**Kick-off: six-axis robot arm for waterjet trimming, on its own pedestal**

Suppliers of moulded car carpets, headliners and bumpers trim parts with waterjets. They invite bids for each new car model and compare price, uptime and floor space. We want to offer them the arm, its pedestal, its high-pressure line and its cutting head. The pump, abrasive hopper, control cabinet and fence are bought separately.

**Volume and cost:** 150 a year, at a works cost of 42,000 euro or less.

**Work**
- Parts may stand on any side of the pedestal.
- Reach at least 1,700 mm, from the swing axis to the wrist centre.
- Carry 20 kg at the tool flange besides the cutting head.
- Swing, shoulder and elbow at 150°/s or more, wrist axes at 200°/s or more.
- Repeat within ±0.2 mm.
- Two shifts a day. The head's wear parts are changed with the head on the arm.

**Interfaces**
- Tool flange to ISO 9409-1-100-6-M8.
- Water from the pump at up to 420 MPa. The head should pass 3 litres a minute at that setting.
- 400 V three-phase, 4 kW on average. Air at 6 bar.
- The floor plate, and all that is fixed to it, must fit a foundation block 1,200 mm square.

**Limits**
- At most 1,000 kg with the pedestal. Customers lift it in one piece with a hall crane.
- Spray and garnet all round the arm, every shift.
- Robot safety to ISO 10218-1.

**Means:** we have lathes, machining centres, gear cutting, grinding, sheet-metal work, welding and painting. Regular suppliers cover iron and light-alloy foundry work, forging, pressure die casting, plastics and rubber moulding, extrusions, tube work, heat treatment and electronics.

Please come back with a layout, the load cases and a list of what must be tested.

**Design reasoning**

## What loads the arm

The shoulder stands 150 mm ahead of the swing axis. The links are 870 and 910 mm, and the wrist centre lies 110 mm above the elbow axis. Reach is 150 + 870 + √(910² + 110²) = 1,937 mm.

The jet leaves at √(2 × 420×10⁶ / 1,000) = 917 m/s. At 0.053 kg/s it pushes with 49 N, so weight rules. With estimated masses and the arm level, the shoulder holds (80×0.44 + 58×0.95 + 23×1.5 + 7×1.8 + 7×2.2 + 20×1.94) × 9.81 = 1,880 N m.

## Three choices that fix the layout

| Question | Chosen | Rejected |
|---|---|---|
| Water past the joints | Steel tube coiled round each joint | Swivels: a 6 mm seal at 420 MPa takes 11.9 kN of thrust and wears while turning |
| Bend and twist motors | In the forearm, with belts | At the elbow: saves only 37 N m of the elbow's 784, but needs two long nested shafts |
| Links | Sand castings | Welded boxes: much fitting and welding for rounded, hollow shapes. Die castings: tools too dear for 150 a year |

The cost aim settles the third row. It also makes swing and shoulder use the same type of 5 kW motor, the wrist axes the same type of 750 W motor, and bend and twist the same type of reducer.

## Bending a tube that holds 420 MPa

The tube is 6 mm with a 2 mm bore. At the bore the equivalent stress is √3 × 420 × 9/8 = 818 MPa, above the 760 MPa yield I specify. It is therefore bought cold-drawn and autofrettaged.

Coil length keeps the bending down. The shoulder coil has six turns of 108 mm radius, 4.1 m in all. It turns up to 121° (2.11 rad) from its free angle: 200,000 × 3 × 2.11 / 4,100 = 309 MPa. The elbow coil, wound free near mid-travel, reaches about 290 MPa. Wound free with the forearm level, it would see 170° and 508 MPa.

A 9 mm tube would lose less pressure, but bends to 1.5 times the stress.

Tube comes in 6 m lengths, so the line is seven tubes with three blocks and three couplings. Two couplings lie within coils. Splints bridge them and keep bending out of the threads.

## Torque at each axis

| Axis | Drive | Need, N m | Rated / peak, N m | Speed set |
|---|---|---|---|---|
| Swing | 5 kW, 147:1 | acceleration | 980 / 2,450 | 180°/s |
| Shoulder | 5 kW, 164:1 | 1,880 | 2,200 / 4,500 | 178°/s |
| Elbow | 2 kW, 153:1 | 550 | 784 / 1,960 | 178°/s |
| Roll | 750 W, 100:1 | 64 | 99 / 281 | 250°/s |
| Bend | 750 W, 80:1 | 64 | 82 / 178 | 250°/s |
| Twist | 750 W, 80:1 | 17 | 82 / 147 | 360°/s |

The bend figure is 29 N m for 20 kg at the flange face, 31 for the head and 4 for the wrist. The shoulder motor's top speed allows 5,000/164 × 6 = 183°/s.

Cycloidal reducers drive the three large joints, strain wave reducers the wrist. Spur and mitre gears come before the main reduction, which divides their backlash. Swing and roll reducers are hollow, for cables. The swing bearing takes a tilt of 3,920 N m; the weight of the arm gives about 2,200.

A fixed swing stop would lose part of the circle. A dog instead tips a lever, which meets its buffer at 181° and iron at 182°. At peak torque it takes 2,450 / 0.152 = 16 kN. A run into it at 180°/s fails: the stretched arm, about 310 kg m², carries 1.5 kJ, or some 580 kN over that last degree. Before release the stop needs a buffer with more travel, or the swing a safety-rated limit.

## Iron low down, aluminium far out

| Pieces | Material | Process |
|---|---|---|
| Base, turret, lower arm | Ductile iron | Sand cast, milled |
| Elbow housing, gear case, forearm, covers, wrist body | A356 | Sand cast, milled |
| Pedestal foot, top, ribs; column | S235 | Plasma cut; sawn; welded |
| Coil supports, outrigger, gusset, inlet post, covers, caps, connector and wrist motor plates, retainer | S235 | Laser cut, some bent or welded |
| Stop lever | S355 | Milled |
| Gears, pinions, twist shaft | 42CrMo4 | Turned; gears hobbed and hardened |
| Cable pipes, carrier posts, shaft spacer | C45 | Turned |
| Roll motor plate, bracket, riser | 6061-T6 | Laser cut, machined |
| Adapter, wrist nose, outrigger posts; splints | 6061-T6 | Turned; milled |
| Trunnion, nozzle tube; valve body, blocks | Stainless 420, hardened | Turned; milled |
| Tool flange; coil studs | Stainless 304; 303 | Turned |
| Tubes; liner, mixing body, nut | Stainless 316 | Bent; turned |
| Gaskets; splash disc; brake board | EPDM; TPU; FR4 | Laser cut; turned; etched |

Castings get 1.5° of draft on most faces and 3 mm of stock on main machined faces. The pedestal top is faced after welding, so the base sits flat. The foot is 1,000 mm across. Its eight M20 anchors stand inside the column, reached through two hand holes.

## A head that opens from below

Air at 0.6 MPa on a 76 mm piston lifts the needle with 2,720 N; springs close it. Metal cones seal the valve seat and orifice. The nut frees the mixing tube, and unscrewing the mixing body frees the orifice. Spanner flats hold the pieces, and weep holes vent a leak before it loads a thread.

## Spray outside, cables inside

Lip seals or sealed bearings close the gear rooms. Covers sit on 1 mm rubber, squeezed to 0.8. The well under the turret and the elbow housing both drain.

The harness makes a 1.05 m loop inside the base, so the swing twists it 171° a metre. It rises through a 52 mm pipe and follows the lower arm in a conduit. Wrist leads pass a 25 mm pipe, then lie coiled in the forearm's neck. The air hose is tied outside the forearm coil.

The main bought parts are motors, reducers, bearings, seals, belts, mitre gears, glands, actuator, orifice and mixing tube.

## Building and servicing

1. Weld and face the pedestal, round its cut edges and paint it; lay the base coils round it.
2. Join base, swing reducer and turret, and set them on the pedestal.
3. Feed in the harness; add the motors, lower arm and elbow unit.
4. Build wrist and forearm on the bench, screw them on, and fit the roll motor through the rear hatch.
5. Fit coil supports, each coil at its free angle, then the head.
6. Flush without the orifice, fit it, and test at full pressure.

Pairs of 4 mm holes across each joint set its zero. The wrist belts are tensioned by sliding their motor plates.

## Check against the brief

The arm can't be released before it has the bend limit, the other axes' stops or limits, and the costing named below.

| Target | Verdict |
|---|---|
| Any side of the pedestal | Met: ±180° |
| Reach 1,700 mm | Met: 1,937 mm |
| 20 kg besides the head | To be tested; static torques fit on estimated masses, with the load centred at the flange face |
| 150 and 200°/s | Met: 178 and 250°/s at the slowest axes |
| ±0.2 mm | To be tested |
| Wear parts changed on the arm | Met: mixing tube, orifice and valve seat from below, needle seal from above |
| Two shifts | To be tested: coil fatigue under pressure and bending. Reducer and bearing life is still to be worked out from the duty |
| Tool flange | Met: pilot, threads, dowel and a rim of 125 mm; one of 118 would miss the standard by 7. At 50° of bend the rim's back lies 128 mm from the bend axis, and the forearm's tines reach 86, so 42 mm stay clear |
| 420 MPa | To be tested |
| 3 l/min at that setting | To be tested: about 3.2. The 29 m line loses 0.024 × 29/0.002 × 1,000 × 15.9²/2 = 44 MPa at 3 l/min, so a 0.33 mm orifice would pass only about 2.9. The 0.35 mm one passes 2.9 × (0.35/0.33)² = 3.26, or about 3.2 after the line's added loss. The flow must be measured, as the orifice's discharge coefficient is assumed |
| 400 V; 6 bar air | Met: six 400 V motors, an actuator for 6 bar |
| 4 kW average | To be tested; brakes hold the idle axes |
| 1,200 mm block | Met: 1,000 mm foot, inlet inside the square; the water line's moving lead swings beyond it, above the floor |
| 1,000 kg, one lift | Met on estimate: 800 kg, with 836 taken for the 1,200 kg eye |
| Spray | To be tested |
| ISO 10218-1 | To be assessed; every axis has a brake that can be released alone, but only the swing has an end stop in the model, and that one fails at full speed. Each axis must get a stop that holds or a safety-rated limit |
| 42,000 euro | Not costed: quotes and our own hours must be added up before release; served by sand castings, cut plate and shared motors and reducers |

Trade-offs I accept:
- Roll, twist and their sum stay within ±180°, because both wind one coil.
- Beyond 50° of bend that coil rubs on the forearm. A safety-rated limit in the controller holds bend to 50° of the wrist's 125°, at the cost of steeper cuts, until a guide that keeps the coil clear is designed and proven; the model has none. Even then the last 15° upward are allowed only with the line bled.
- Ramps depend on reach and load, to spare the swing and roll bearings.
- The arm can't be lifted by its eye without the pedestal. The brief asks only for one lift of both, and an etched plate, bonded to the turret under the eye, says that they stay bolted together.
- Dowels between flange, adapter and bracket may bind in some sets. This one stays open: the adapter's hole for the flange dowel and one of the bracket's two must become slots, as at the valve.
- The swing pinion's key has only 0.02 mm of room a side.
- Cut edges on the plates and hand holes are drawn sharp in the model. They are rounded by hand before painting, to 2 mm at the hand holes and 0.5 mm elsewhere, as fitters reach through the holes to the anchors.
- The lower arm may hold a small casting void; first castings get X-rayed, and a void found there means changed feeders or chills.

design.py (build123d, millimetres) builds the pieces and their assembly, and ends with product, the parts list, where each made piece names the folder of its shop programs. Part 1 of 5:

FILE: design.py
"""Six-axis waterjet cutting arm on a pedestal, with its high-pressure coils and cutting ."""

import math
from bisect import bisect
from collections import namedtuple
from functools import cache
from itertools import accumulate

from build123d import *


# ---------------------------------------------------------------- axes
PEDESTAL_H = 450
TURRET_Z = 275  # turret's underside above the base's foot
SHOULDER_X, SHOULDER_Z = 150, 260  # axis 2, from axis 1 and the turret's underside
LOWER_LINK, LEAN = 870, 44  # the lower arm leans back
ROLL_Z, FOREARM = 110, 910  # axis 4 above axis 3; axis 3 to the wrist centre
FLANGE_X, JET_X = 150, 455  # tool flange and jet, from the wrist centre

BASE = Pos(0, 0, PEDESTAL_H)
TURRET = BASE * Pos(0, 0, TURRET_Z)
SHOULDER = TURRET * Pos(SHOULDER_X, 0, SHOULDER_Z)
ARM = SHOULDER * Rot(0, -LEAN, 0)  # z along the lower arm
ELBOW = Pos((ARM * Pos(0, 0, LOWER_LINK)).position)
WRIST = ELBOW * Pos(FOREARM, 0, ROLL_Z)
HEAD = WRIST * Pos(JET_X, 0, 0)

# ---------------------------------------------------------------- shop sizes
STOCK, DRAFT, LEAD = 3, 1.5, 0.8  # on castings; lead-in of seats
PLAY, TIGHT = 0.04, 0.02  # a pilot under its seat; a bearing's press fit
SLOT_LENGTH = 1.5  # of a dowel's slot, in diameters
MALE_CONE, FEMALE_CONE = 59, 60  # high-pressure joints seal metal on metal, at the male cone's tip
GASKET, SQUEEZED = 1, 0.8  # sheet rubber under the covers, free and screwed down
PITCH = {3: 0.5, 4: 0.7, 5: 0.8, 6: 1, 8: 1.25, 10: 1.5, 12: 1.75, 16: 2, 20: 2.5}
CLEARANCE = {3: 3.4, 4: 4.5, 5: 5.5, 6: 6.6, 8: 9, 10: 11, 12: 13.5, 16: 17.5, 20: 22}
COUNTERBORE = {4: 8, 5: 10, 6: 11, 8: 15, 10: 18, 12: 20, 16: 26, 20: 33}
BUTTON_HEAD = {5: 9.5, 8: 14}  # ISO 7380
CAP_HEAD = {3: (5.5, 2.5), 4: (7, 3), 5: (8.5, 4), 6: (10, 5), 8: (13, 6), 10: (16, 8), 12: (18, 10), 16: (24, 14), 20: (30, 17)}  # ISO 4762: head, key


# ---------------------------------------------------------------- planes and features
def up(z, x=0, y=0): return Plane((x, y, z), (1, 0, 0), (0, 0, 1))
def down(z, x=0, y=0): return Plane((x, y, z), (1, 0, 0), (0, 0, -1))
def near(y, x=0, z=0): return Plane((x, y, z), (1, 0, 0), (0, -1, 0))
def far(y, x=0, z=0): return Plane((x, y, z), (1, 0, 0), (0, 1, 0))
def front(x, y=0, z=0): return Plane((x, y, z), (0, 1, 0), (1, 0, 0))
def rear(x, y=0, z=0): return Plane((x, y, z), (0, 1, 0), (-1, 0, 0))
def pilot(d): return d - PLAY
def cone_length(wide, narrow, angle): return (wide - narrow) / 2 / math.tan(math.radians(angle / 2))
def polar(r, angle): return r * math.cos(math.radians(angle)), r * math.sin(math.radians(angle))
def ring(r, count, first=0): return [polar(r, first + 360 * k / count) for k in range(count)]
def grid(xs, ys): return [(x, y) for x in xs for y in ys]
def corners(x, y): return grid((-x, x), (-y, y))


Holes = namedtuple("Holes", "plane points d depth thread pitch sink ream through flat", defaults=(0, 0, None, False, True, False))
Pocket = namedtuple("Pocket", "plane w h r depth lead cast")  # milled down from its plane; cast: the width that is open already
Facing = namedtuple("Facing", "plane w h rise")  # all that stands above the plane is milled off
Seal = namedtuple("Seal", "plane d")  # a female cone, so wide in its plane


def clear(plane, points, m, depth, sink=0):
    """Clearance holes for screws of size m, counterbored if sink is a depth."""
    return Holes(plane, points, CLEARANCE[m], depth, sink=(COUNTERBORE[m], sink) if sink else None)


def tapped(plane, points, m, depth, through=False, pitch=None):
    pitch = pitch or PITCH[m]
    return Holes(plane, points, round(m - pitch + 0.001, 1), depth, m, pitch, through=through)


def floored(holes):
    """The same holes, blind, with a flat floor that a seal or seat bears on."""
    return holes._replace(through=False, flat=True)


def grease_holes(plane, points, depth):
    """Threads for screw plugs, and the ways from them into a gear room."""
    return {"grease plugs": tapped(plane, points, 8, 10, pitch=1), "grease ways": Holes(plane, points, 4, depth)}


def reamed(plane, points, d, depth, through=False):
    return Holes(plane, points, d, depth, ream=True, through=through)


def zero_hole(plane):
    """One of a pair across a joint: a gauge with two pins enters both when the axis stands at zero."""
    return reamed(plane, [(0, 0)], 4, 6)


def turned_to(azimuth, plane):
    return Plane(Rot(0, 0, azimuth) * plane.location)


def seat(plane, d, depth, cast=0, lead=LEAD):
    return Pocket(plane, d, d, d / 2, depth, lead, cast)


def recess(plane, w, h, r, depth, cast=0):
    return Pocket(plane, w, h, r, depth, 0, cast)


def dowel_slot(plane, dowels, d, depth):
    """The first of two dowels has a round hole; the second has this slot, which points at the first and takes up the scatter of their distance."""
    first, second = (plane.from_local_coords(dowel) for dowel in dowels)
    return recess(Plane(second, (second - first).cross(plane.z_dir), plane.z_dir), d + PLAY, SLOT_LENGTH * d, (d + PLAY) / 2, depth)


def drilled_depth(holes):
    """Full-diameter depth of the drill under a blind thread or reamed hole."""
    return holes.depth + (0 if holes.through else (2 if holes.flat else 3) * holes.pitch + 0.6 * holes.ream)


def outline(points, plane=Plane.XY):
    """A sketch through corners (x, y), or (x, y, radius) where they are rounded."""
    with BuildSketch(plane) as sketch:
        with BuildLine():
            Polyline(*[p[:2] for p in points], close=True)
        make_face()
        for x, y, radius in (p for p in points if len(p) > 2):
            fillet(sketch.vertices().sort_by_distance((x, y, 0))[0], radius)
    return sketch.sketch


def slab(plane, w, h, r=0):
    """A rectangle with round corners, a slot or a circle, on a plane."""
    with BuildSketch(plane) as sketch:
        if w == h == 2 * r:
            Circle(r)
        elif w == 2 * r:
            SlotOverall(h, w, rotation=90)
        else:
            RectangleRounded(w, h, r) if r else Rectangle(w, h)
    return sketch.sketch


def raise_(sketch, plane, height, taper=0, mode=Mode.ADD):
    """Extrudes a sketch along its plane's normal."""
    faces = [f if f.normal_at().dot(plane.z_dir) * height > 0 else -f for f in sketch.faces()]
    extrude(faces, abs(height), taper=taper, mode=mode)


def block(plane, w, h, height, r=0, taper=0, mode=Mode.ADD):
    raise_(slab(plane, w, h, r), plane, height, taper, mode)


def boss(plane, d, height, taper=0, mode=Mode.ADD):
    block(plane, d, d, height, d / 2, taper, mode)


def spun(profile, plane=Plane.XY, mode=Mode.ADD):
    """Revolves a half section (radius, height) about a plane's normal."""
    revolve(outline(profile, Plane(plane.origin, plane.x_dir, -plane.y_dir)), Axis(plane.origin, plane.z_dir), mode=mode)


def turned(outer, inner=None):
    """The closed half section of a turned piece: outside and bore, both with z rising."""
    return outer + (inner or [(0, outer[0][1]), (0, outer[-1][1])])[::-1]


def steps(z, *lengths, edge=0.5, bore=False):
    """A stepped profile from z up through (diameter, to z) lengths; ends and outer corners are chamfered."""
    way, points = (1 if bore else -1), []
    for k, (d, to) in enumerate(lengths):
        r = d / 2
        cut = [edge > 0 and (not 0 <= j < len(lengths) or way * (lengths[j][0] - d) > 2 * edge) for j in (k - 1, k + 1)]
        points += ([(r + way * edge, z), (r, z + edge)] if cut[0] else [(r, z)]) + ([(r, to - edge), (r + way * edge, to)] if cut[1] else [(r, to)])
        z = to
    return points


def seal_lead_in(d, z, way, less=3.5, angle=25):
    """The corners of the cone over which a lip seal slides onto a track of diameter d; its thin end lies at z, and points one way or the other."""
    return [(d / 2, z - way * cone_length(d, d - less, 2 * angle)), ((d - less) / 2, z)][::way]


def mouths(holes, below=0):
    return [holes.plane.location * Pos(x, y, -below) for x, y in holes.points]


def machine(*features):
    """Cuts facings, pockets, cones and holes out of the piece being built."""
    for f in features:
        if isinstance(f, Facing):
            block(f.plane, f.w, f.h, f.rise, mode=Mode.SUBTRACT)
        elif isinstance(f, Seal):
            spun([(0, 0), (f.d / 2, 0), (0, -cone_length(f.d, 0, FEMALE_CONE))], f.plane, Mode.SUBTRACT)
        elif isinstance(f, Pocket) and f.lead:
            spun([(0, 0), (f.r + f.lead, 0), (f.r, -f.lead), (f.r, -f.depth), (0, -f.depth)], f.plane, Mode.SUBTRACT)
        elif isinstance(f, Pocket):
            block(f.plane, f.w, f.h, -f.depth, f.r, mode=Mode.SUBTRACT)
        else:
            r, mouth, deep = f.d / 2 - 0.1 * f.ream, (f.thread or f.d) / 2, drilled_depth(f)
            shape = [(0, 0), (mouth, 0), (mouth, -f.depth)]
            if f.sink:  # a counterbore (diameter, depth), or a countersink (diameter, 0)
                wide, low = f.sink[0] / 2, f.sink[1]
                shape[1:2] = [(wide, 0), (wide, -low), (r, -low)] if low else [(wide, 0), (r, r - wide)]
            if not f.through:
                shape += [(r, -f.depth)] * (mouth > r) + [(r, -deep)] * (deep > f.depth)
            shape.append((0, -deep - (0 if f.through or f.flat else 0.6 * r)))
            with Locations(*mouths(f)):
                add(Solid.revolve(outline(shape, Plane.XZ).face(), 360, Axis.Z), mode=Mode.SUBTRACT)


def threads(*features):
    return [{"male": False, "d": f.thread, "pitch": f.pitch, "from": list(a.position), "to": list(b.position)}
            for f in features if isinstance(f, Holes) and f.thread for a, b in zip(mouths(f), mouths(f, f.depth))]


def thread(d, pitch, z0, z1, male=True):
    return {"male": male, "d": d, "pitch": pitch, "from": [0, 0, z0], "to": [0, 0, z1]}


def key_on(d, z0, z1, mode=Mode.ADD):
    """A DIN 6885 key on a shaft of diameter d, or its keyway in a hub, on the +x side."""
    width, rise = KEYS[d]
    gap = 0 if mode == Mode.SUBTRACT else 1
    top = d / 2 + rise - 0.3 * gap
    block(up(z0, top / 2), top, width - PLAY * gap, z1 - z0, mode=mode)


KEYS = {14: (5, 2.3), 24: (8, 3.3)}  # width, depth of the hub's keyway


# ---------------------------------------------------------------- pedestal
FOOT_D, TOP_D, PLATE, TOP_T = 1000, 660, 40, 38  # the top is faced after welding
COLUMN_D, COLUMN_WALL, COLUMN_H = 400, 12, PEDESTAL_H - PLATE - TOP_T
RIB_T, RIB_FOOT, RIB_TOP, RIBS = 30, 490, 325, 4
RIB_EDGE, FOOT_EDGE = 10, 5  # the base coil slides over the ribs' rounded edges and the foot's bevelled rim
FOOT_BOLTS, FOOT_DOWELS = corners(165, 165), [(125, -180), (-125, 180)]
ANCHORS = clear(up(PLATE), ring(125, 8, 22.5), 20, PLATE)  # floor anchors inside the column
HAND_HOLES = [recess(side(COLUMN_D / 2, 0, 150), 180, 200, 30, 36) for side in (front, far)]  # hand and spanner reach the anchors
COLUMN_DRAIN, COLUMN_TURN = Holes(far(COLUMN_D / 2, 0, 8), [(0, 0)], 10, COLUMN_WALL + 1), 45  # all three lie between the far ribs
TOP_HOLES = [tapped(up(TOP_T), FOOT_BOLTS, 20, TOP_T, True), reamed(up(TOP_T), FOOT_DOWELS, 12, TOP_T, True)]
TOP_DRAINS = clear(up(TOP_T), corners(50, 50), 10, TOP_T)._replace(sink=(22, 0))  # condensate leaves the base into the column

# ---------------------------------------------------------------- base
BASE_FOOT, BASE_FOOT_T, BASE_H, RELIEF = 400, 26, 272, (220, 6)
DECK_LOW, DECK_TOP = 194, 218
BASE_CONE = [(0, 20), (182, 20), (181, BASE_FOOT_T), (169, BASE_FOOT_T + 1, 11), (142.5, 205), (140, 209), (138.5, BASE_H + STOCK), (0, BASE_H + STOCK)]
BASE_ROOM = [(0, -STOCK), (159, -STOCK), (157, BASE_FOOT_T), (131, DECK_LOW - STOCK, 10), (0, DECK_LOW - STOCK)]
BASE_WELL = [(0, DECK_TOP + STOCK), (126, DECK_TOP + STOCK, 5), (128, BASE_H + 5), (0, BASE_H + 5)]
BOX_X, BOX_W, BOX_H, BOX_WALL, BOX_Z = -274, 186, 180, 12, 90  # connector box
BOX_ROOM = (BOX_X + 109, 200, BOX_W + 6 - 2 * BOX_WALL)  # middle, length, width
PANEL, PANEL_WINDOW, PANEL_SCREWS = (156, 160, 3), (124, 128), grid((-70, 70), (-72, 0, 72))
BOX_SIDE, BOX_COVER, BOX_WINDOW, BOX_SCREWS = near(-91, -207, 104), (112, 134, 2), (80, 104), grid((-48, 48), (-59, 0, 59))  # a cover on the box's near side
LUG_TOP, STOP_LUG, BASE_RIB = 253, (162, 104, 192), (-179, 46, BOX_H - 4)  # front and rear: end, width, underside
# The swing's stop: a dog under the turret tips a lever in the front lug either way, meets its buffer at 181 degrees and the iron at 182.
# The drive's 2,450 N m put 16 kN on the dog, which the lever passes straight into the lug's cheek
LEVER_X, LEVER_Z, LEVER, LEVER_HUB, LEVER_TILT = 141, 206, (16, 66, 20), 30, 26  # its pivot; width, length, thickness
PIVOT, BUFFER_D, BUFFER_PROUD, BUFFER_AT = (12, 20, 10, 16), 10, 2, 36  # the shoulder screw's shoulder and thread; the buffers along the lever
LEVER_REST, LEVER_SINK = LEVER_TILT - math.degrees(BUFFER_PROUD / BUFFER_AT), (20, 0.5)
DOG_R, DOG, DOG_OUT = 152, (20, 50), 19
STOP_FACE = front(STOP_LUG[0] + 1, 0, LEVER_Z)
LEVER_HOLE = Holes(up(LEVER[2]), [(0, 0)], PIVOT[0] + 0.2, LEVER[2], sink=LEVER_SINK)
def beside_lever(side, across, along): return Plane(STOP_FACE.location * Rot(0, 0, -side * LEVER_TILT) * Pos(side * across, along))
HARNESS_CLAMP, HARNESS_BORE, HARNESS_SCREWS = (30, 86, 66), 54, [(0, -33), (0, 33)]  # DIN 3015 group 6, on the box's far wall, opposite its cover
HARNESS_SEAT = Plane(Pos(-178, BOX_ROOM[2] / 2, -STOCK) * Rot(DRAFT, 0, 0) * near(0, 0, 113).location)
# The service loop: corners with their radii, from the swing pipe once round the base. 1.05 m of the harness take the swing, at 170 degrees a metre
HARNESS_EYE = HARNESS_SEAT.offset(HARNESS_CLAMP[2] / 2).origin
SERVICE_LOOP = [((0, 0, TURRET_Z), 0), ((0, 0, 36), 50), ((-100, 0, 36), 50), ((-100, -100, 36), 50), ((104, -100, 56), 94), ((104, 90, 84), 94), ((-44, 90, 104), 60),
                (HARNESS_EYE + (62, 0, 0), 60), (HARNESS_EYE - (HARNESS_CLAMP[0] / 2, 0, 0), 0)]
SWING_BOLTS, SWING_PILOT = ring(70, 8, 22.5), 176
SWING_PIPE_D, SWING_PIPE_BORE, SWING_PIPE_L, SWING_PIPE_BOLTS = 60, 52, 156, ring(42, 4, 45)
ZERO_AZIMUTH, DECK_PLUG_D, RELIEF_AT = 150, 10, 205  # the reliefs end outside the room, whose rim is bedded in sealant
BASE_CUTS = {
    "sole": Facing(down(0, -40), 500, 410, STOCK + 1),
    "relief along": recess(down(0, RELIEF_AT), 70, RELIEF[0], 11, RELIEF[1]),
    "relief near": recess(down(0, 0, -RELIEF_AT), RELIEF[0], 70, 11, RELIEF[1]),
    "relief far": recess(down(0, 0, RELIEF_AT), RELIEF[0], 70, 11, RELIEF[1]),
    "deck underside": seat(down(DECK_LOW - STOCK), 170, STOCK, lead=0),
    "dowels": reamed(down(0), [(x, -y) for x, y in FOOT_DOWELS], 12, BASE_FOOT_T, True),
    "rim": Facing(up(BASE_H), 284, 284, STOCK + 1),
    "reducer seat": seat(up(DECK_TOP + STOCK), SWING_PILOT, STOCK),
    "pipe seat": seat(up(DECK_TOP), SWING_PIPE_D, DECK_TOP - DECK_LOW),
    "reducer screws": clear(up(DECK_TOP), SWING_BOLTS, 12, DECK_TOP - DECK_LOW),
    "foot screws": clear(up(BASE_FOOT_T), FOOT_BOLTS, 20, BASE_FOOT_T, 8),
    "panel face": Facing(rear(BOX_X, 0, BOX_H / 2), BOX_W + 10, BOX_H + 10, 8),
    "window": recess(rear(BOX_X, 0, BOX_Z), *PANEL_WINDOW, 11, 20),
    "panel screws": tapped(rear(BOX_X, 0, BOX_Z), PANEL_SCREWS, 5, 9),
    "lever seat": seat(STOP_FACE, LEVER_HUB + 12, STOP_FACE.origin.X - LEVER_X, lead=0),
    **{f"lever way {k + 1}": recess(beside_lever(side, LEVER[0] / 2 - 15, 48), 30, 72, 5.5, STOP_FACE.origin.X - LEVER_X) for k, side in enumerate((-1, 1))},
    **{f"buffer seat {k + 1}": seat(beside_lever(side, (LEVER[0] + BUFFER_D) / 2 - BUFFER_PROUD, BUFFER_AT), BUFFER_D, STOP_FACE.origin.X - LEVER_X, lead=0) for k, side in enumerate((-1, 1))},
    "pivot": tapped(front(LEVER_X, 0, LEVER_Z), [(0, 0)], PIVOT[2], PIVOT[3] + 3),
    "harness screws": tapped(Plane(HARNESS_SEAT.offset(-BOX_WALL - 1).location * Rot(180, 0, 0)), HARNESS_SCREWS, 6, BOX_WALL + 1, True),
    "cover face": recess(BOX_SIDE.offset(6), BOX_COVER[0] + 8, BOX_COVER[1] + 8, 11, 6),
    "cover window": recess(BOX_SIDE, *BOX_WINDOW, 11, 13),
    "cover screws": tapped(BOX_SIDE, BOX_SCREWS, 5, 12, True),
    "fixture holes": reamed(up(DECK_TOP + STOCK), ring(110, 8, 22.5), DECK_PLUG_D, DECK_TOP - DECK_LOW + 2 * STOCK, True),  # closed by cup plugs that are set in sealant
    **{f"{name} drain": Holes(side(way * 140, 0, DECK_TOP + STOCK + 4), [(0, 0)], 10, 20, through=False) for name, side, way in (("near", near, -1), ("far", far, 1))},  # the well empties outward
    "zero hole": zero_hole(turned_to(ZERO_AZIMUTH, front(139.5, 0, BASE_H - 10))),
    "pipe screws": tapped(down(DECK_LOW), SWING_PIPE_BOLTS, 5, 12),
    "earth screw": tapped(down(DECK_LOW), [(-64, 0)], 5, 12),
}
Socket = namedtuple("Socket", "at d flange pitch screw")
SOCKETS = POWER_SOCKET, SIGNAL_SOCKET = Socket((27, -29), 63.5, 69.8, 55.6, 4), Socket((-36, -38), 44.5, 50.8, 39.7, 3)  # MIL-DTL-5015 shells 40 and 28
def socket_bolts(socket): return corners(socket.pitch / 2, socket.pitch / 2)
AIR_INLET, EARTH_STUD, LUG_T, LUG_L = (-49, 2), (-24, 3), 1, 16  # the earth lugs lie on bare metal
BOARD, BOARD_AT, BOARD_BOLTS, BOARD_LIFT = (108, 46, 1.6), (0, 36), corners(50, 19), 10
BOARD_PLUGS = {"swing": (-40, -16), "shoulder": (-25, -16), "arm": (10, -16), "supply": (35, 4)}
PANEL_HOLES = [clear(up(PANEL[2]), PANEL_SCREWS, 5, PANEL[2]),
               clear(up(PANEL[2], *BOARD_AT), BOARD_BOLTS, 3, PANEL[2]),
               clear(up(PANEL[2]), [EARTH_STUD], 5, PANEL[2]), clear(up(PANEL[2]), [AIR_INLET], 10, PANEL[2]),
               *[Holes(up(PANEL[2]), [socket.at], socket.d + 0.4, PANEL[2]) for socket in SOCKETS],
               *[tapped(up(PANEL[2], *socket.at), socket_bolts(socket), socket.screw, PANEL[2], True) for socket in SOCKETS]]

Motor = namedtuple("Motor", "square flange pilot pilot_h circle screw stator brake cap_d cap shaft neck neck_l length end_screw")
LARGE = Motor(130, 16, 110, 5, 145, 8, 175, 50, 92, 62, 24, 28, 48, 70, 8)  # 5 kW
MEDIUM = LARGE._replace(stator=160, brake=40, cap=45)  # 2 kW
SMALL = Motor(80, 10, 70, 3, 90, 5, 82, 28, 52, 25, 14, 17, 14, 28, 5)  # 750 W
def motor_bolts(motor): return ring(motor.circle / 2, 4, 45)

# ---------------------------------------------------------------- reducers
Cycloid = namedtuple("Cycloid", "flange spigot circle screws output bolts bolt")
SHOULDER_GEAR = Cycloid(272, 214, 252, 24, 196, ring(56, 12, 15), 16)  # its joints slip at 10,000 N m, against 4,500 at peak
ELBOW_GEAR = Cycloid(222, 180, 204, 12, 140, ring(42, 10, 18), 12)  # its joints slip at 3,400 N m, against 1,960 at peak
CASE_T, OUTPUT_Z, SPIGOT_H, MOTOR_Z, INPUT_D = 24, 30, 45, 80, 40  # from the case's seating face
def case_bolts(gear): return ring(gear.circle / 2, gear.screws, 180 / gear.screws)
SWING_MOTOR_ANGLE, SWING_MODULE, SWING_TEETH = 105, 2, (24, 96)
SWING_MOTOR = polar(SWING_MODULE * sum(SWING_TEETH) / 2, SWING_MOTOR_ANGLE)
SWING_CASE, SWING_SPIGOT, SWING_CASE_T = 250, 210, 25  # hollow
SWING_CASE_BOLTS = [polar(116, SWING_MOTOR_ANGLE + 22.5 * (k + 0.5)) for k in range(1, 15)]
CENTRE_GEAR_Z, CENTRE_GEAR_W, CENTRE_GEAR_BOLTS, CENTRE_PILOT = 23, 18, ring(54, 6), 76
ROLL_MODULE, ROLL_TEETH, ROLL_GEAR_X, ROLL_GEAR_W = 1.5, (34, 68), 219, 15
ROLL_MOTOR_Z = ROLL_Z + ROLL_MODULE * sum(ROLL_TEETH) / 2
ROLL_SEAT_X, ROLL_OUT_X, ROLL_PILOT, ROLL_OUT_PILOT = 276, 318, 80, 100  # hollow strain wave, size 32
ROLL_FIXED_BOLTS, ROLL_OUT_BOLTS, ROLL_GEAR_BOLTS, ROLL_GEAR_PILOT = ring(49, 8, 22.5), ring(70, 12, 15), ring(27, 6), 44
WAVE_FLANGE, WAVE_FLANGE_T, WAVE_BODY, WAVE_OUT, WAVE_L, WAVE_SPIGOT = 124, 12, 96, 72, 40, 80  # strain wave, size 25
WAVE_BOLTS, WAVE_OUT_BOLTS = ring(55, 8, 22.5), ring(24, 8, 22.5)
THIN_BEARING, SHAFT_BEARING = (90, 115, 13), (15, 28, 7)  # 61818, 6902
FLOAT = 0.5  # a thin bearing's outer ring slides into a seat that leaves so much room, and is bonded where it comes to lie
PIPE_SEAL, INPUT_SEAL, ROLL_SEAL, WRIST_SEAL = (60, 75, 8), (40, 55, 8), (32, 42, 5), (95, 115, 7)
DATUM_D = 46  # bored with a reducer's seat, and probed to mill the motor's seat on the same axis


def cycloid_cuts(gear, face):
    """Seats for a cycloidal reducer on a face, its seal, and its motor behind."""
    back = Plane(face.offset(-MOTOR_Z).origin, face.x_dir, -face.z_dir)
    return {"reducer seat": seat(face, gear.spigot, SPIGOT_H + 3, gear.spigot - 30),
            "seal seat": seat(face.offset(-SPIGOT_H - 3), INPUT_SEAL[1], INPUT_SEAL[2]),
            "input bore": seat(face.offset(-SPIGOT_H - 3 - INPUT_SEAL[2]), DATUM_D, 12, lead=0.5),
            "case screws": tapped(face, case_bolts(gear), 8, 20),
            "motor seat": seat(back, LARGE.pilot, 14),
            "motor screws": tapped(back, motor_bolts(LARGE), LARGE.screw, 18),
            **grease_holes(back, [(-74, 0), (74, 0)], MOTOR_Z - SPIGOT_H - 3)}


# ---------------------------------------------------------------- turret
TURRET_D, TURRET_DECK, LOBE_R, MOTOR_PAD = 296, 87, 70, 105
BARREL_D, BARREL_NEAR = 292, -42
BARREL_FAR = BARREL_NEAR + MOTOR_Z
WEB, WEB_HALF = [(44, 70), (205, 74, 12), (284, 205), (24, 205)], 33
REAR_LUG, FRONT_LUG = (-220, 60, -STOCK, 26), (210, 25, 20, 45)  # end, half width, underside, top
DOG_BOSS, SKIRT = (-172, 24, 10, 42), (-8, 300)  # on the rear lug's root; the ledge that runs out from that lug: middle, diameter
# The eye is rated for 1,200 kg and lifts the arm on its pedestal, 836 kg. With the lower arm 30 degrees forward and the elbow as drawn,
# the weight hangs 600 below it and within 4 degrees of plumb, and the sling passes 135 clear of links and coils
EYE_AT, EYE_SEAT, EYE_TURN = (135, 18), SHOULDER_Z + 136, 52
EYE_THREAD, EYE_COLLAR, EYE_RING = (20, 30), (40, 14), (72, 40, 71)  # DIN 580 M20; the ring's outside, inside and top
LIFT_PLATE, LIFT_PLATE_ON = (70, 40, 1), far(BARREL_FAR, SHOULDER_X, SHOULDER_Z + 100)  # between the eye and the shoulder motor, it says that the pedestal stays bolted on
GEAR_ROOM_D, GEAR_ROOM_Z, PINION_FLOOR, PIPE_SEAL_Z, PIPE_BORE = 204, 49, 7, 65, 64
SWING_LEADS = {  # x, y and diameter of what passes the sealing insert in the turret's deck
    "swing power": (-2, 18, 10), "swing brake": (-12, 16, 5), "swing encoder": (-17, 9, 6), "shoulder power": (10, 12, 10), "shoulder brake": (5, 3, 5),
    "shoulder encoder": (-4, 6, 6), "arm power": (0, -8, 13), "arm signal": (14, -6, 8), "arm brakes": (-13, -6, 7), "air": (-9, -18, 4)}
STAY_X, STAY_W, STAY_PAD, STAY_END, STAY_BOLTS = 122, 60, 82, -112, [(0, -128), (0, -156)]
CONDUIT_D, HOLDER, HOLDER_Y, HOLDER_LIFT, HOLDER_SCREWS = 32, (68, 22, 46), -112, 26, [(-26, 0), (26, 0)]  # its holder
SWING_PLUGS, SWING_PLUG_Z = [polar(85, a) for a in (200, 235)], TURRET_DECK - 4
TURRET_CUTS = {
    "underside": Facing(down(0, -30, 25), 390, 360, 8),
    "reducer seat": seat(down(0), SWING_SPIGOT, 14, 180),
    "gear room": seat(down(14), GEAR_ROOM_D, GEAR_ROOM_Z - 14, 180, 0),
    "bearing seat": seat(down(GEAR_ROOM_Z), THIN_BEARING[1] + PLAY, THIN_BEARING[2] + FLOAT),
    "bearing relief": seat(down(GEAR_ROOM_Z + THIN_BEARING[2] + FLOAT), 106, PIPE_SEAL_Z - GEAR_ROOM_Z - THIN_BEARING[2] - FLOAT, lead=0),
    "pipe seal seat": seat(down(PIPE_SEAL_Z), PIPE_SEAL[1], PIPE_SEAL[2]),
    "pipe bore": seat(down(PIPE_SEAL_Z + PIPE_SEAL[2]), PIPE_BORE, 40, lead=0),
    "dog seat": seat(down(0, -DOG_R), DOG[0] - TIGHT, DOG[1] - DOG_OUT, lead=0.5),  # P7 for the m6 pin
    "swing case screws": tapped(down(0), [(x, -y) for x, y in SWING_CASE_BOLTS], 10, 23),
    "motor pad": recess(up(MOTOR_PAD + 6, SWING_MOTOR[0], SWING_MOTOR[1] + 5), 2 * LOBE_R + 8, LARGE.square + 11, 5.5, 6, 90),
    "swing motor seat": seat(up(MOTOR_PAD, *SWING_MOTOR), LARGE.pilot, 10, 96),
    "swing motor screws": tapped(up(MOTOR_PAD, *SWING_MOTOR), motor_bolts(LARGE), LARGE.screw, 18),
    "near face": Facing(near(BARREL_NEAR, SHOULDER_X, SHOULDER_Z + 5), BARREL_D + 4, BARREL_D + 4, STOCK + 1),
    "stay pad": recess(up(STAY_PAD + 7, 62, -138), 216, 84, 11, 7),
    "far face": Facing(far(BARREL_FAR, SHOULDER_X, SHOULDER_Z + 5), BARREL_D + 4, BARREL_D + 4, STOCK + 1),
    **{"shoulder " + name: cut for name, cut in cycloid_cuts(SHOULDER_GEAR, near(BARREL_NEAR, SHOULDER_X, SHOULDER_Z)).items()},
    "stay screws": tapped(up(STAY_PAD, STAY_X), STAY_BOLTS, 10, 18),
    "holder screws": tapped(up(STAY_PAD, 0, HOLDER_Y), HOLDER_SCREWS, 6, 14),
    "transport holes": clear(up(TURRET_DECK), [polar(135, a) for a in (25, 55, 205, 235)], 8, TURRET_DECK),
    **{f"plug seat {k + 1}": seat(up(SWING_PLUG_Z + 6, x, y), 18, 6, lead=0) for k, (x, y) in enumerate(SWING_PLUGS)},
    **grease_holes(up(SWING_PLUG_Z), SWING_PLUGS, SWING_PLUG_Z - GEAR_ROOM_Z),
    "eye seat": seat(up(SHOULDER_Z + BARREL_D / 2 + 2, *EYE_AT), 58, SHOULDER_Z + BARREL_D / 2 + 2 - EYE_SEAT, lead=0),
    "eye thread": tapped(up(EYE_SEAT), [EYE_AT], EYE_THREAD[0], EYE_THREAD[1] + 4),
    "swing zero hole": zero_hole(turned_to(ZERO_AZIMUTH, front(TURRET_D / 2, 0, REAR_LUG[3] + 10))),
    "shoulder zero hole": zero_hole(front(SHOULDER_X + BARREL_D / 2, -22, SHOULDER_Z)),
}

# ---------------------------------------------------------------- lower arm
ARM_NEAR, ARM_CREASE, ARM_WALL = -292, -225, 9
ARM_ROWS = [  # along the arm; far side; half depth at the far side, at the crease and at the near side
    (-52, -80, 76, 97, 76), (85, -80, 68, 93, 74), (260, -88, 38, 69, 54), (440, -100, 34, 63, 51),
    (650, -113, 38, 70, 51), (800, -123, 44, 75, 53), (905, -123, 46, 74, 53)]
HOUSING_NEAR = -86
HUBS = [  # along the arm, diameter, face on the reducer, outer face, reducer
    (0, 228, BARREL_NEAR - OUTPUT_Z, -110, SHOULDER_GEAR), (LOWER_LINK, 176, HOUSING_NEAR - OUTPUT_Z, -166, ELBOW_GEAR)]
HOODS = [[(-70, -106), (-48, -106), (25, -150, 120), (84, -220, 40), (92, -312), (-70, -312)],  # (along, y): the beam's open ends
         [(925, -162), (900, -162), (812, -222, 60), (715, -312), (925, -312)]]
CAP_T, CAP_SCREWS = 2, ring(22, 3, 90)  # caps over the hubs' screws
PADS, PAD_Y, POST_X = (172, 530), -302, 34  # for the coil carrier
CONDUIT_Y, CONDUIT_CLAMPS, CONDUIT_STEM = -240, (300, 620), 44.2  # two clamps hold the conduit inside the beam, screwed through its near wall
def cap_d(gear): return 2 * round(math.hypot(*gear.bolts[0])) + COUNTERBORE[gear.bolt] + 4
ARM_CUTS = {}
for name, (z, d, inner, outer, gear) in zip(("shoulder", "elbow"), HUBS):
    ARM_CUTS |= {f"{name} face": Facing(far(inner + 3, 0, z), d + 6, d + 6, 8),
                 f"{name} seat": seat(far(inner + 3, 0, z), gear.output, 3),
                 f"{name} cap seat": seat(near(outer - 2, 0, z), cap_d(gear) + 1, CAP_T + 2, lead=0),
                 f"{name} screws": clear(near(outer + CAP_T, 0, z), gear.bolts, gear.bolt, inner - outer - CAP_T, gear.bolt + 1),
                 f"{name} cap screws": tapped(near(outer + CAP_T, 0, z), CAP_SCREWS, 5, 10)}
ARM_ZEROS = [zero_hole(Plane(Pos(0, 0, z) * Rot(0, LEAN, 0) * side(way * d / 2, inner - 18).location)) for (z, d, inner, _, _), side, way in zip(HUBS, (front, rear), (1, -1))]
ARM_CUTS |= {"shoulder zero hole": ARM_ZEROS[0], "elbow zero hole": ARM_ZEROS[1]}
ARM_CUTS["conduit screws"] = clear(near(ARM_NEAR - 2), grid((0,), CONDUIT_CLAMPS), 8, ARM_WALL + 2, 1.5)
for k, z in enumerate(PADS):
    ARM_CUTS |= {f"pad {k + 1}": Facing(near(PAD_Y, 0, z), 110, 44, 6),
                 f"pad {k + 1} screws": tapped(near(PAD_Y, 0, z), [(-POST_X, 0), (POST_X, 0)], 8, 20, True)}

# ---------------------------------------------------------------- elbow housing and roll gear case
HOUSING_HALF, HOUSING_LOW, HOUSING_TOP, HOUSING_X, HOUSING_WALL, HOUSING_R = 83, -28, 240, 205, 10, 16
HOUSING_MID, HOUSING_H = (HOUSING_TOP + HOUSING_LOW) / 2, HOUSING_TOP - HOUSING_LOW
DRUM_R, DRUM_FAR = 129, 178  # round the elbow motor
GLAND_AT, GLAND_Y, GLAND_BORE = (96, 189), -95, 48  # the harness's plugs pass this bore
GLAND_PAD = [(47, 237, 12), (146, 237, 6), (146, 168, 6), (116, 138, 6), (47, 138, 12)]
FITTING_FLANGE, FITTING_SNOUT, FITTING_SCREWS = (88, 5), (60, 52, 39), ring(37.5, 4, 45)  # the snout's root, tip and length
FITTING_RIBS, CONDUIT_ROOT, CONDUIT_END = (14, 19, 24), 28.5, 8  # ribs lock in the conduit's grooves
CONDUIT_LEADS = {"wrist power": (1, 8.5, 11), "wrist signal": (10, 2, 7), "power": (-8, -1, 9), "brake": (1, -2, 5), "encoder": (-4, -10, 6), "solenoid": (3, -10, 5), "air": (9, -6, 4)}
RAILS, RAIL_TOP, RAIL_BOLTS, OUTRIGGER_Z = (62, 168), 244, (-45, 45), 266  # four posts on two rails carry the outrigger
HATCH_X, HATCH_Z, HATCH, HATCH_WINDOW, HATCH_SCREWS = 2, 185, (122, 98, 3), (90, 88), corners(54, 30)  # the roll motor comes out here
ROLL_PLATE_T, GEAR_CASE_BOLTS = 12, grid((-70, 70), (-118, -66, 66, 116))
ROLL_DOWELS, ROLL_DOWEL, ROLL_DOWEL_IN = [(-70, -92), (70, 92)], (8, 40), 10  # they keep housing, plate and case, and so the gears' centres, in line
STRIP, STRIP_Z, STRIP_SCREWS = (84, 20, 39), 26, [(-20, 0), (20, 0)]  # the sockets of the harness and of the roll, bend and twist motors, inside the hatch and above its middle
STRIP_COLUMNS, STRIP_ROWS, PLUG, PLUG_NOSE = {"trunk": -31, "roll": -10, "bend": 11, "twist": 31}, {"power": 11, "encoder": 30}, (15, 28), (10, 10)
TRUNK_PLUG = 3  # the harness's two plugs are so much thicker
SIDE_PADS = [((152, 4), (56, 40), 6, [(-14, -4)], 8), ((170, 143), (52, 20), 4, [(-11, 0), (11, 0)], 5)]  # on the near side: middle, size, height, holes, thread
SIDE_RIBS = [[(78, 100), (86, 108), (156, 34), (148, 26)], [(178, 166), (178, 222), (190, 222), (190, 166)]]
DRUM_RIBS = [(-38, 152), (-21, 164)]  # angle and outer radius
CASE_X, CASE_FACE, CASE_NOSE, CASE_D, HUMP_X, HUMP_D = HOUSING_X + ROLL_PLATE_T, 240, 290, 162, 260, 84
ELBOW_LEADS, LEAD_HOLE = (150, 52), 40  # the elbow motor's leads cross under the roll motor's way, and pass the far wall with their plugs
HOUSING_LEADS = {"power": (0, 6, 9), "brake": (7, -4, 5), "encoder": (-1, -7, 6), "solenoid": (-8, -2, 5), "air": (-8, 6, 4)}  # through its sealing insert
# The wrist's four leads are heat-set to one coil in the forearm's neck: 1.0 m of each lies between the two grips, and the roll winds it by half a turn
WRIST_LEADS, WRIST_LEAD_R = {"twist power": (90, 7), "twist encoder": (0, 5), "bend power": (270, 7), "bend encoder": (180, 5)}, (6, 33)  # angle at the front grip, diameter; in the pipe, in the coil
LEAD_COIL = [(302, WRIST_LEAD_R[0], -120), (327, 13, -73), (346, 28, -11), *[(357 + 3.5 * k, WRIST_LEAD_R[1], 30 + 45 * k) for k in range(31)], (501, WRIST_LEAD_R[1], 1440)]  # x, radius, angle
def gripped(k): return {name: (*polar(LEAD_COIL[k][1], angle + LEAD_COIL[k][2]), d) for name, (angle, d) in WRIST_LEADS.items()}
HOUSING_CUTS = {
    "near face": recess(near(HOUSING_NEAR - STOCK - 1), 244, 244, 122, STOCK + 1, 150),
    "motor floor": seat(far(0), 182, -HOUSING_NEAR - MOTOR_Z, lead=0),
    **cycloid_cuts(ELBOW_GEAR, near(HOUSING_NEAR)),
    "conduit face": Facing(near(GLAND_Y, *GLAND_AT), 104, 104, STOCK + 1),
    "conduit bore": seat(near(GLAND_Y, *GLAND_AT), GLAND_BORE, -GLAND_Y - HOUSING_HALF + HOUSING_WALL + 2),
    "conduit screws": tapped(near(GLAND_Y, *GLAND_AT), FITTING_SCREWS, 5, 13),
    "drain": tapped(down(HOUSING_LOW - 0.2, 160, 35), [(0, 0)], 10, HOUSING_WALL + 0.2, True, pitch=1),
    "lead hole": seat(far(HOUSING_HALF, *ELBOW_LEADS), LEAD_HOLE, HOUSING_WALL + 2),
    "front": Facing(front(HOUSING_X, 0, HOUSING_MID), 180, HOUSING_H + 10, 8),
    "gear case screws": tapped(front(HOUSING_X, 0, HOUSING_MID), GEAR_CASE_BOLTS, 8, 18),
    "dowel hole": reamed(front(HOUSING_X, 0, HOUSING_MID), ROLL_DOWELS[:1], ROLL_DOWEL[0], ROLL_DOWEL_IN + 1),
    "dowel slot": dowel_slot(front(HOUSING_X, 0, HOUSING_MID), ROLL_DOWELS, ROLL_DOWEL[0], ROLL_DOWEL_IN + 1),
    "rails": Facing(up(RAIL_TOP, sum(RAILS) / 2), 150, 140, 8),
    "outrigger screws": tapped(up(RAIL_TOP), grid(RAILS, RAIL_BOLTS), 8, 18, True),
    "hatch face": recess(rear(HATCH_X - 8, 0, HATCH_Z), 170, HATCH[1] + 4, 11, 8),
    "hatch screws": tapped(rear(HATCH_X, 0, HATCH_Z), HATCH_SCREWS, 5, 14, True),
    **{f"pad {k + 1} holes": tapped(near(-HOUSING_HALF - high, *middle), points, m, 7) for k, (middle, _, high, points, m) in enumerate(SIDE_PADS)},
    "zero hole": zero_hole(rear(-121, -70)),
}
GEAR_ROOMS = [(ROLL_Z, 58, 42), (ROLL_MOTOR_Z, 27, 27)]  # cored: height, radius, depth
GEAR_CASE_CUTS = {
    "back": Facing(rear(CASE_X, 0, HOUSING_MID), 180, HOUSING_H + 10, STOCK + 1),
    "wheel room": seat(rear(CASE_X, 0, ROLL_Z), 120, 45, 104, 0),
    "pinion room": seat(rear(CASE_X, 0, ROLL_MOTOR_Z), 60, 30, lead=0),
    "nose": Facing(front(CASE_NOSE, 0, ROLL_Z), CASE_D + 4, CASE_D + 4, STOCK + 1),
    "reducer recess": seat(front(CASE_NOSE, 0, ROLL_Z), 120, CASE_NOSE - ROLL_SEAT_X),
    "reducer seat": seat(front(ROLL_SEAT_X, 0, ROLL_Z), ROLL_PILOT, 14),
    "reducer screws": clear(rear(CASE_X + 45, 0, ROLL_Z), ROLL_FIXED_BOLTS, 6, 14),
    "flange screws": clear(front(CASE_FACE, 0, HOUSING_MID), GEAR_CASE_BOLTS, 8, CASE_FACE - CASE_X, 8),
    "grease plug": tapped(front(HUMP_X, 0, ROLL_MOTOR_Z + 20), [(0, 0)], 8, HUMP_X - CASE_X - 30, True, pitch=1),
    "hump hole": tapped(front(HUMP_X, 18, ROLL_MOTOR_Z + 22), [(0, 0)], 5, 6),
    "option pad": recess(near(-HOUSING_HALF - 1, 228, ROLL_Z), 30, 96, 11, 2.5),
    "option holes": tapped(near(1.5 - HOUSING_HALF, 228, ROLL_Z), [(0, -34), (0, 0), (0, 34)], 6, 10),
    "dowel hole": reamed(front(CASE_FACE, 0, HOUSING_MID), ROLL_DOWELS[:1], ROLL_DOWEL[0], CASE_FACE - CASE_X, True),
    "dowel slot": dowel_slot(front(CASE_FACE, 0, HOUSING_MID), ROLL_DOWELS, ROLL_DOWEL[0], CASE_FACE - CASE_X + 0.5),
    "outlet seat": seat(far(CASE_D / 2 + 1, 253, ROLL_Z), 18, 4, lead=0),
    "grease outlet": tapped(far(CASE_D / 2 - 3, 253, ROLL_Z), [(0, 0)], 8, 19, True, pitch=1),
    "zero hole": zero_hole(far(CASE_D / 2, 280, ROLL_Z)),
}
ROLL_PIPE_D, ROLL_PIPE_BORE, ROLL_PIPE_L, ROLL_PIPE_BOLTS = 32, 25, 110, ring(22, 4, 45)
ROLL_PLATE_CUTS = {
    "motor seat": seat(up(ROLL_PLATE_T, 0, ROLL_MOTOR_Z), SMALL.pilot, ROLL_PLATE_T),
    "pipe seat": seat(up(ROLL_PLATE_T, 0, ROLL_Z), ROLL_PIPE_D, ROLL_PLATE_T),
    "motor screws": tapped(up(ROLL_PLATE_T, 0, ROLL_MOTOR_Z), motor_bolts(SMALL), SMALL.screw, ROLL_PLATE_T, True),
    "pipe screws": tapped(up(ROLL_PLATE_T, 0, ROLL_Z), ROLL_PIPE_BOLTS, 4, ROLL_PLATE_T, True),
    "flange screws": clear(up(ROLL_PLATE_T, 0, HOUSING_MID), GEAR_CASE_BOLTS, 8, ROLL_PLATE_T),
    "dowels": reamed(up(ROLL_PLATE_T, 0, HOUSING_MID), ROLL_DOWELS, ROLL_DOWEL[0], ROLL_PLATE_T, True),
}

# ---------------------------------------------------------------- forearm, from the wrist centre
FOREARM_X = ROLL_OUT_X - FOREARM
NECK = [(0, FOREARM_X - 10), (80, FOREARM_X - 10), (80, -574), (76, -571), (76, -560, 8), (53, -522, 30), (52, -386), (0, -386)]
NECK_BORE, FOREARM_WALL, TINE_R, SWELL_HALF = 84, 8, 86, 102
SWELL = [(-410, 44, 44, 2), (-394, 61, 61, 2.3), (-372, 85, 78, 2.8), (-336, 100, 87, 3.5), (-240, SWELL_HALF, 90, 4), (-110, SWELL_HALF, 92, 4),
         (0, SWELL_HALF, TINE_R, 4), (30, 101, 80, 4), (52, 98, 68, 3.6), (68, 90, 52, 3.2), (78, 77, 36, 2.8), (83, 60, 23, 2.4)]  # x, half width, half height, fullness
COVER_Y, FORK_Y, BOSS_Y, BOSS_D, TINE_BORE = 78, 66, 52, 140, 90
WRIST_SEAL_Y, BUSH_X = BOSS_Y + 1, -398  # a lip seal keeps the slurry in the fork from the bearing; the leads' grip in the neck's mouth, behind the side windows
TINE_BEARING_Y = WRIST_SEAL_Y + WRIST_SEAL[2] + FLOAT
FORK = [(-84, 0), (-154, 100), (120, 100), (120, -100), (-154, -100)]  # the gap between the tines
BELLY = (-268, -88, 84, 16, 36)  # a pad under the swelling: middle in x and z, length, height, half width
MOTOR_ROOM = [(-430, 100), (-168, 100), (-98, 0, 50), (-168, -100), (-430, -100)]  # its nose is rounded like the fork's root, so that the wall between them is even
BEND_MOTOR_X, TWIST_MOTOR_X, LEDGE_Y, WINDOW = -205, -300, 54, (-252, 186, 86)
BEND_SEAT_Y, BELT_Y, PULLEY_W, PULLEY_TEETH, BELT_PITCH, BELT_W = 62, 80, 14, 24, 5, 9
MOTOR_PLATE, PLATE_SCREWS = (84, 124, 6), corners(26, 53)
COVER_SCREWS = grid((-296, -170), (-71, 71)) + [polar(71, -62), polar(71, 62)]
COVER_ROOM = [(-352, 59, 30), (20, 63, 44), (63, 22, 44), (63, -22, 44), (20, -63, 44), (-352, -59, 30)]
COVER_EDGE = [(-377, 34, 30), (-352, 68, 30), (-300, 76, 100), (-110, 80, 100), (8, 75, 80), (46, 62, 40), (77, 24, 40)]  # one half of the gasket

FOREARM_CUTS = {
    "flange face": Facing(rear(FOREARM_X), 166, 166, STOCK + 4),
    "pilot": seat(rear(FOREARM_X), ROLL_OUT_PILOT, 4, NECK_BORE),
    "flange screws": tapped(rear(FOREARM_X), ROLL_OUT_BOLTS, 6, 13),
}
for name, side, y, x in (("far", far, 1, BEND_MOTOR_X), ("near", near, -1, TWIST_MOTOR_X)):
    FOREARM_CUTS |= {f"{name} side": Facing(side(y * COVER_Y, -160), 500, 180, STOCK + 1),
                     f"{name} motor recess": recess(side(y * COVER_Y, WINDOW[0]), 196, 128, 11, COVER_Y - FORK_Y, 60),
                     f"{name} plate screws": tapped(side(y * FORK_Y, x), PLATE_SCREWS, 5, FORK_Y - LEDGE_Y, True),
                     f"{name} cover screws": tapped(side(y * COVER_Y), COVER_SCREWS, 4, 7)}
FOREARM_CUTS |= {
    "reducer recess": seat(far(COVER_Y), WAVE_FLANGE + 2, COVER_Y - BEND_SEAT_Y, 80, 0),
    "reducer seat": seat(far(BEND_SEAT_Y), WAVE_BODY, BEND_SEAT_Y - BOSS_Y, 80),
    "reducer screws": tapped(far(BEND_SEAT_Y), WAVE_BOLTS, 5, BEND_SEAT_Y - BOSS_Y, True),
    "bearing seat": seat(near(-COVER_Y), THIN_BEARING[1] + PLAY, COVER_Y - WRIST_SEAL_Y, 80),
    "bearing lip": seat(near(-WRIST_SEAL_Y), 110, 4, 80, 0),
    "roll zero hole": zero_hole(far(80, FOREARM_X + 9)),
    "bend zero hole": zero_hole(down(-79, 0, -72)),
}
COVER_HOLES = clear(far(COVER_Y + 20), COVER_SCREWS, 4, 20, 15)
MOTOR_PLATE_CUTS = [seat(up(MOTOR_PLATE[2]), SMALL.pilot, MOTOR_PLATE[2]), tapped(up(MOTOR_PLATE[2]), motor_bolts(SMALL), SMALL.screw, MOTOR_PLATE[2], True)]

# ---------------------------------------------------------------- wrist
WRIST_HALF, WRIST_HUB, WRIST_NOSE, WRIST_D = 50, 112, 90, 128
BEND_OUT_Y = BEND_SEAT_Y + WAVE_FLANGE_T - WAVE_L
TRUNNION_PILOT, TRUNNION_BOLTS, MITRE_MODULE, MITRE_TEETH, MITRE_BACK = 64, ring(38, 6, 30), 1.5, 25, 34
WRIST_PLUG_X, WRIST_PLUG_Z = 35, 55  # grease goes in at one plug of the mitre room, and out at the other
WRIST_CUTS = {
    "near flat": seat(near(-WRIST_D / 2 - 1), BOSS_D + 4, WRIST_D / 2 + 1 - WRIST_HALF, lead=0),
    "trunnion seat": seat(near(-WRIST_HALF), TRUNNION_PILOT, WRIST_HALF + BEND_OUT_Y - 7),
    "trunnion screws": tapped(near(-WRIST_HALF), TRUNNION_BOLTS, 5, 12),
    "far flat": seat(far(WRIST_D / 2 + 1), BOSS_D + 4, WRIST_D / 2 + 1 - WRIST_HALF, lead=0),
    "reducer room": seat(far(WRIST_HALF), WAVE_BODY + 2, WRIST_HALF - BEND_OUT_Y - 2),
    "output seat": seat(far(BEND_OUT_Y + 2), WAVE_OUT, 2, lead=0.5),
    "output screws": clear(far(BEND_OUT_Y), WAVE_OUT_BOLTS, 6, 7),
    "nose": Facing(front(WRIST_NOSE), WRIST_D + 4, WRIST_D + 4, STOCK + 4),
    "twist seat": seat(front(WRIST_NOSE), WAVE_SPIGOT, 24),
    "mitre room": seat(front(WRIST_NOSE - 24), 46, 54, lead=0),
    "twist screws": tapped(front(WRIST_NOSE), WAVE_BOLTS, 5, 11),
    "zero hole": zero_hole(down(-58, 0, -40)),
}
for name, side, way in (("upper", up, 1), ("lower", down, -1)):
    WRIST_CUTS |= {f"{name} plug seat": seat(side(way * (WRIST_PLUG_Z + 7), WRIST_PLUG_X), 18, 7, lead=0),
                   **{f"{name} {key}": holes for key, holes in grease_holes(side(way * WRIST_PLUG_Z, WRIST_PLUG_X), [(0, 0)], WRIST_PLUG_Z - 20).items()}}
TOOL_BOLTS, TOOL_DOWEL, TOOL_PILOT, TOOL_D, ADAPTER_T = ring(50, 6, 30), [(50, 0)], 63, 125, 14  # ISO 9409-1-100-6-M8
BRACKET_DOWELS, HEAD_DOWEL = [(37, 12), (37, -37)], (6, 16)  # two locate the bracket on the adapter, two the valve on the bracket

# ---------------------------------------------------------------- turned pieces: outside, bore, holes
Turned = namedtuple("Turned", "outer inner holes", defaults=(None, ()))
def tip_d(module, teeth): return module * (teeth + 2)
PINION_L, PINION_W = 36, 26
TRUNNION_END = TINE_BEARING_Y + THIN_BEARING[2]
SHAFT_INNER, SHAFT_END = MITRE_BACK + 2, BELT_Y + PULLEY_W
TWIST_OUT_X = WRIST_NOSE + WAVE_L
RETAINER = (96, 40, 3)
STUD_L, ELBOW_STUD_L, STUD_THREADS, CARRIER_Y, CARRIER_T = 130, 114, (22, 20), -356, 8
SHAFT_SEAT, SHAFT_FLOAT = SHAFT_BEARING[1] + TIGHT, 0.1  # the twist shaft's outer rings slide in the trunnion; the inner rings are pressed
TURNED = {  # the tracks of lip seals are hardened and plunge ground, as DIN 3760 asks
    "Swing pipe": Turned(steps(-6, (100, 0), (SWING_PIPE_D - PLAY, SWING_PIPE_L))[:-2] + seal_lead_in(SWING_PIPE_D - PLAY, SWING_PIPE_L, 1), steps(-6, (SWING_PIPE_BORE, SWING_PIPE_L), edge=1, bore=True),
                         [clear(down(-6), SWING_PIPE_BOLTS, 5, 6)]),
    "Centre gear": Turned(steps(0, (tip_d(SWING_MODULE, SWING_TEETH[1]), CENTRE_GEAR_W), (96, GEAR_ROOM_Z - CENTRE_GEAR_Z), (THIN_BEARING[0] + TIGHT, GEAR_ROOM_Z - CENTRE_GEAR_Z + THIN_BEARING[2])),
                          steps(0, (CENTRE_PILOT, GEAR_ROOM_Z - CENTRE_GEAR_Z + THIN_BEARING[2]), bore=True), [clear(up(CENTRE_GEAR_W), CENTRE_GEAR_BOLTS, 6, CENTRE_GEAR_W)]),
    "Swing pinion": Turned(steps(0, (40, PINION_L - PINION_W), (tip_d(SWING_MODULE, SWING_TEETH[0]), PINION_L)), steps(0, (LARGE.shaft, PINION_L), bore=True)),
    "Roll pinion": Turned(steps(0, (tip_d(ROLL_MODULE, ROLL_TEETH[0]), ROLL_GEAR_W)), steps(0, (SMALL.shaft, ROLL_GEAR_W), bore=True)),
    "Roll wheel": Turned(steps(0, (tip_d(ROLL_MODULE, ROLL_TEETH[1]), ROLL_GEAR_W)),
                         steps(0, (ROLL_SEAL[1], ROLL_SEAL[2]), (36, ROLL_GEAR_W - 4), (ROLL_GEAR_PILOT, ROLL_GEAR_W), bore=True), [clear(down(0), ROLL_GEAR_BOLTS, 4, ROLL_GEAR_W, 5)]),
    "Roll pipe": Turned(steps(-4, (54, 0), (ROLL_PIPE_D - PLAY, 28))[:-2] + seal_lead_in(ROLL_PIPE_D - PLAY, 28, 1, 3) + [((ROLL_PIPE_D - PLAY - 3) / 2, ROLL_PIPE_L)],
                        steps(-4, (ROLL_PIPE_BORE, ROLL_PIPE_L), edge=1, bore=True), [clear(down(-4), ROLL_PIPE_BOLTS, 4, 4)]),
    "Trunnion": Turned(steps(SHAFT_INNER, (40, WRIST_HALF - 5), (TRUNNION_PILOT - PLAY, WRIST_HALF), (WRIST_SEAL[0], TINE_BEARING_Y))[:-4] + seal_lead_in(WRIST_SEAL[0], WRIST_HALF, -1, angle=28)
                       + steps(WRIST_HALF, (WRIST_SEAL[0], TINE_BEARING_Y), (THIN_BEARING[0] + TIGHT, TRUNNION_END))[2:],
                       steps(SHAFT_INNER, (SHAFT_SEAT, SHAFT_INNER + SHAFT_BEARING[2]), (24, TRUNNION_END - SHAFT_BEARING[2] - SHAFT_FLOAT), (SHAFT_SEAT, TRUNNION_END), bore=True),
                       [clear(up(TRUNNION_END), TRUNNION_BOLTS, 5, TRUNNION_END - WRIST_HALF)]),
    "Twist shaft": Turned(steps(15, (SMALL.shaft - 0.02, MITRE_BACK), (18, SHAFT_INNER), (SHAFT_BEARING[0] + TIGHT / 2, SHAFT_INNER + SHAFT_BEARING[2] + 1),
                                (SHAFT_BEARING[0] - 0.3, TRUNNION_END - SHAFT_BEARING[2] - 0.5), (SHAFT_BEARING[0] + TIGHT / 2, BELT_Y - 1), (SMALL.shaft - 0.02, SHAFT_END), edge=0.6)),
    "Shaft spacer": Turned(steps(TRUNNION_END, (18, BELT_Y), edge=0.3), steps(TRUNNION_END, (SHAFT_BEARING[0] + 0.1, BELT_Y), edge=0.3, bore=True)),
    "Wrist nose": Turned(steps(WRIST_NOSE + WAVE_FLANGE_T, (WRIST_D, 110), (125, 118), (122, TWIST_OUT_X - 4), edge=1), steps(WRIST_NOSE + WAVE_FLANGE_T, (WAVE_BODY + 0.2, TWIST_OUT_X - 4), bore=True),
                         [clear(up(TWIST_OUT_X - 4), WAVE_BOLTS, 5, TWIST_OUT_X - 4 - WRIST_NOSE - WAVE_FLANGE_T)._replace(sink=(9.5, 14)),
                          zero_hole(rear(-62.5, 0, 114))]),
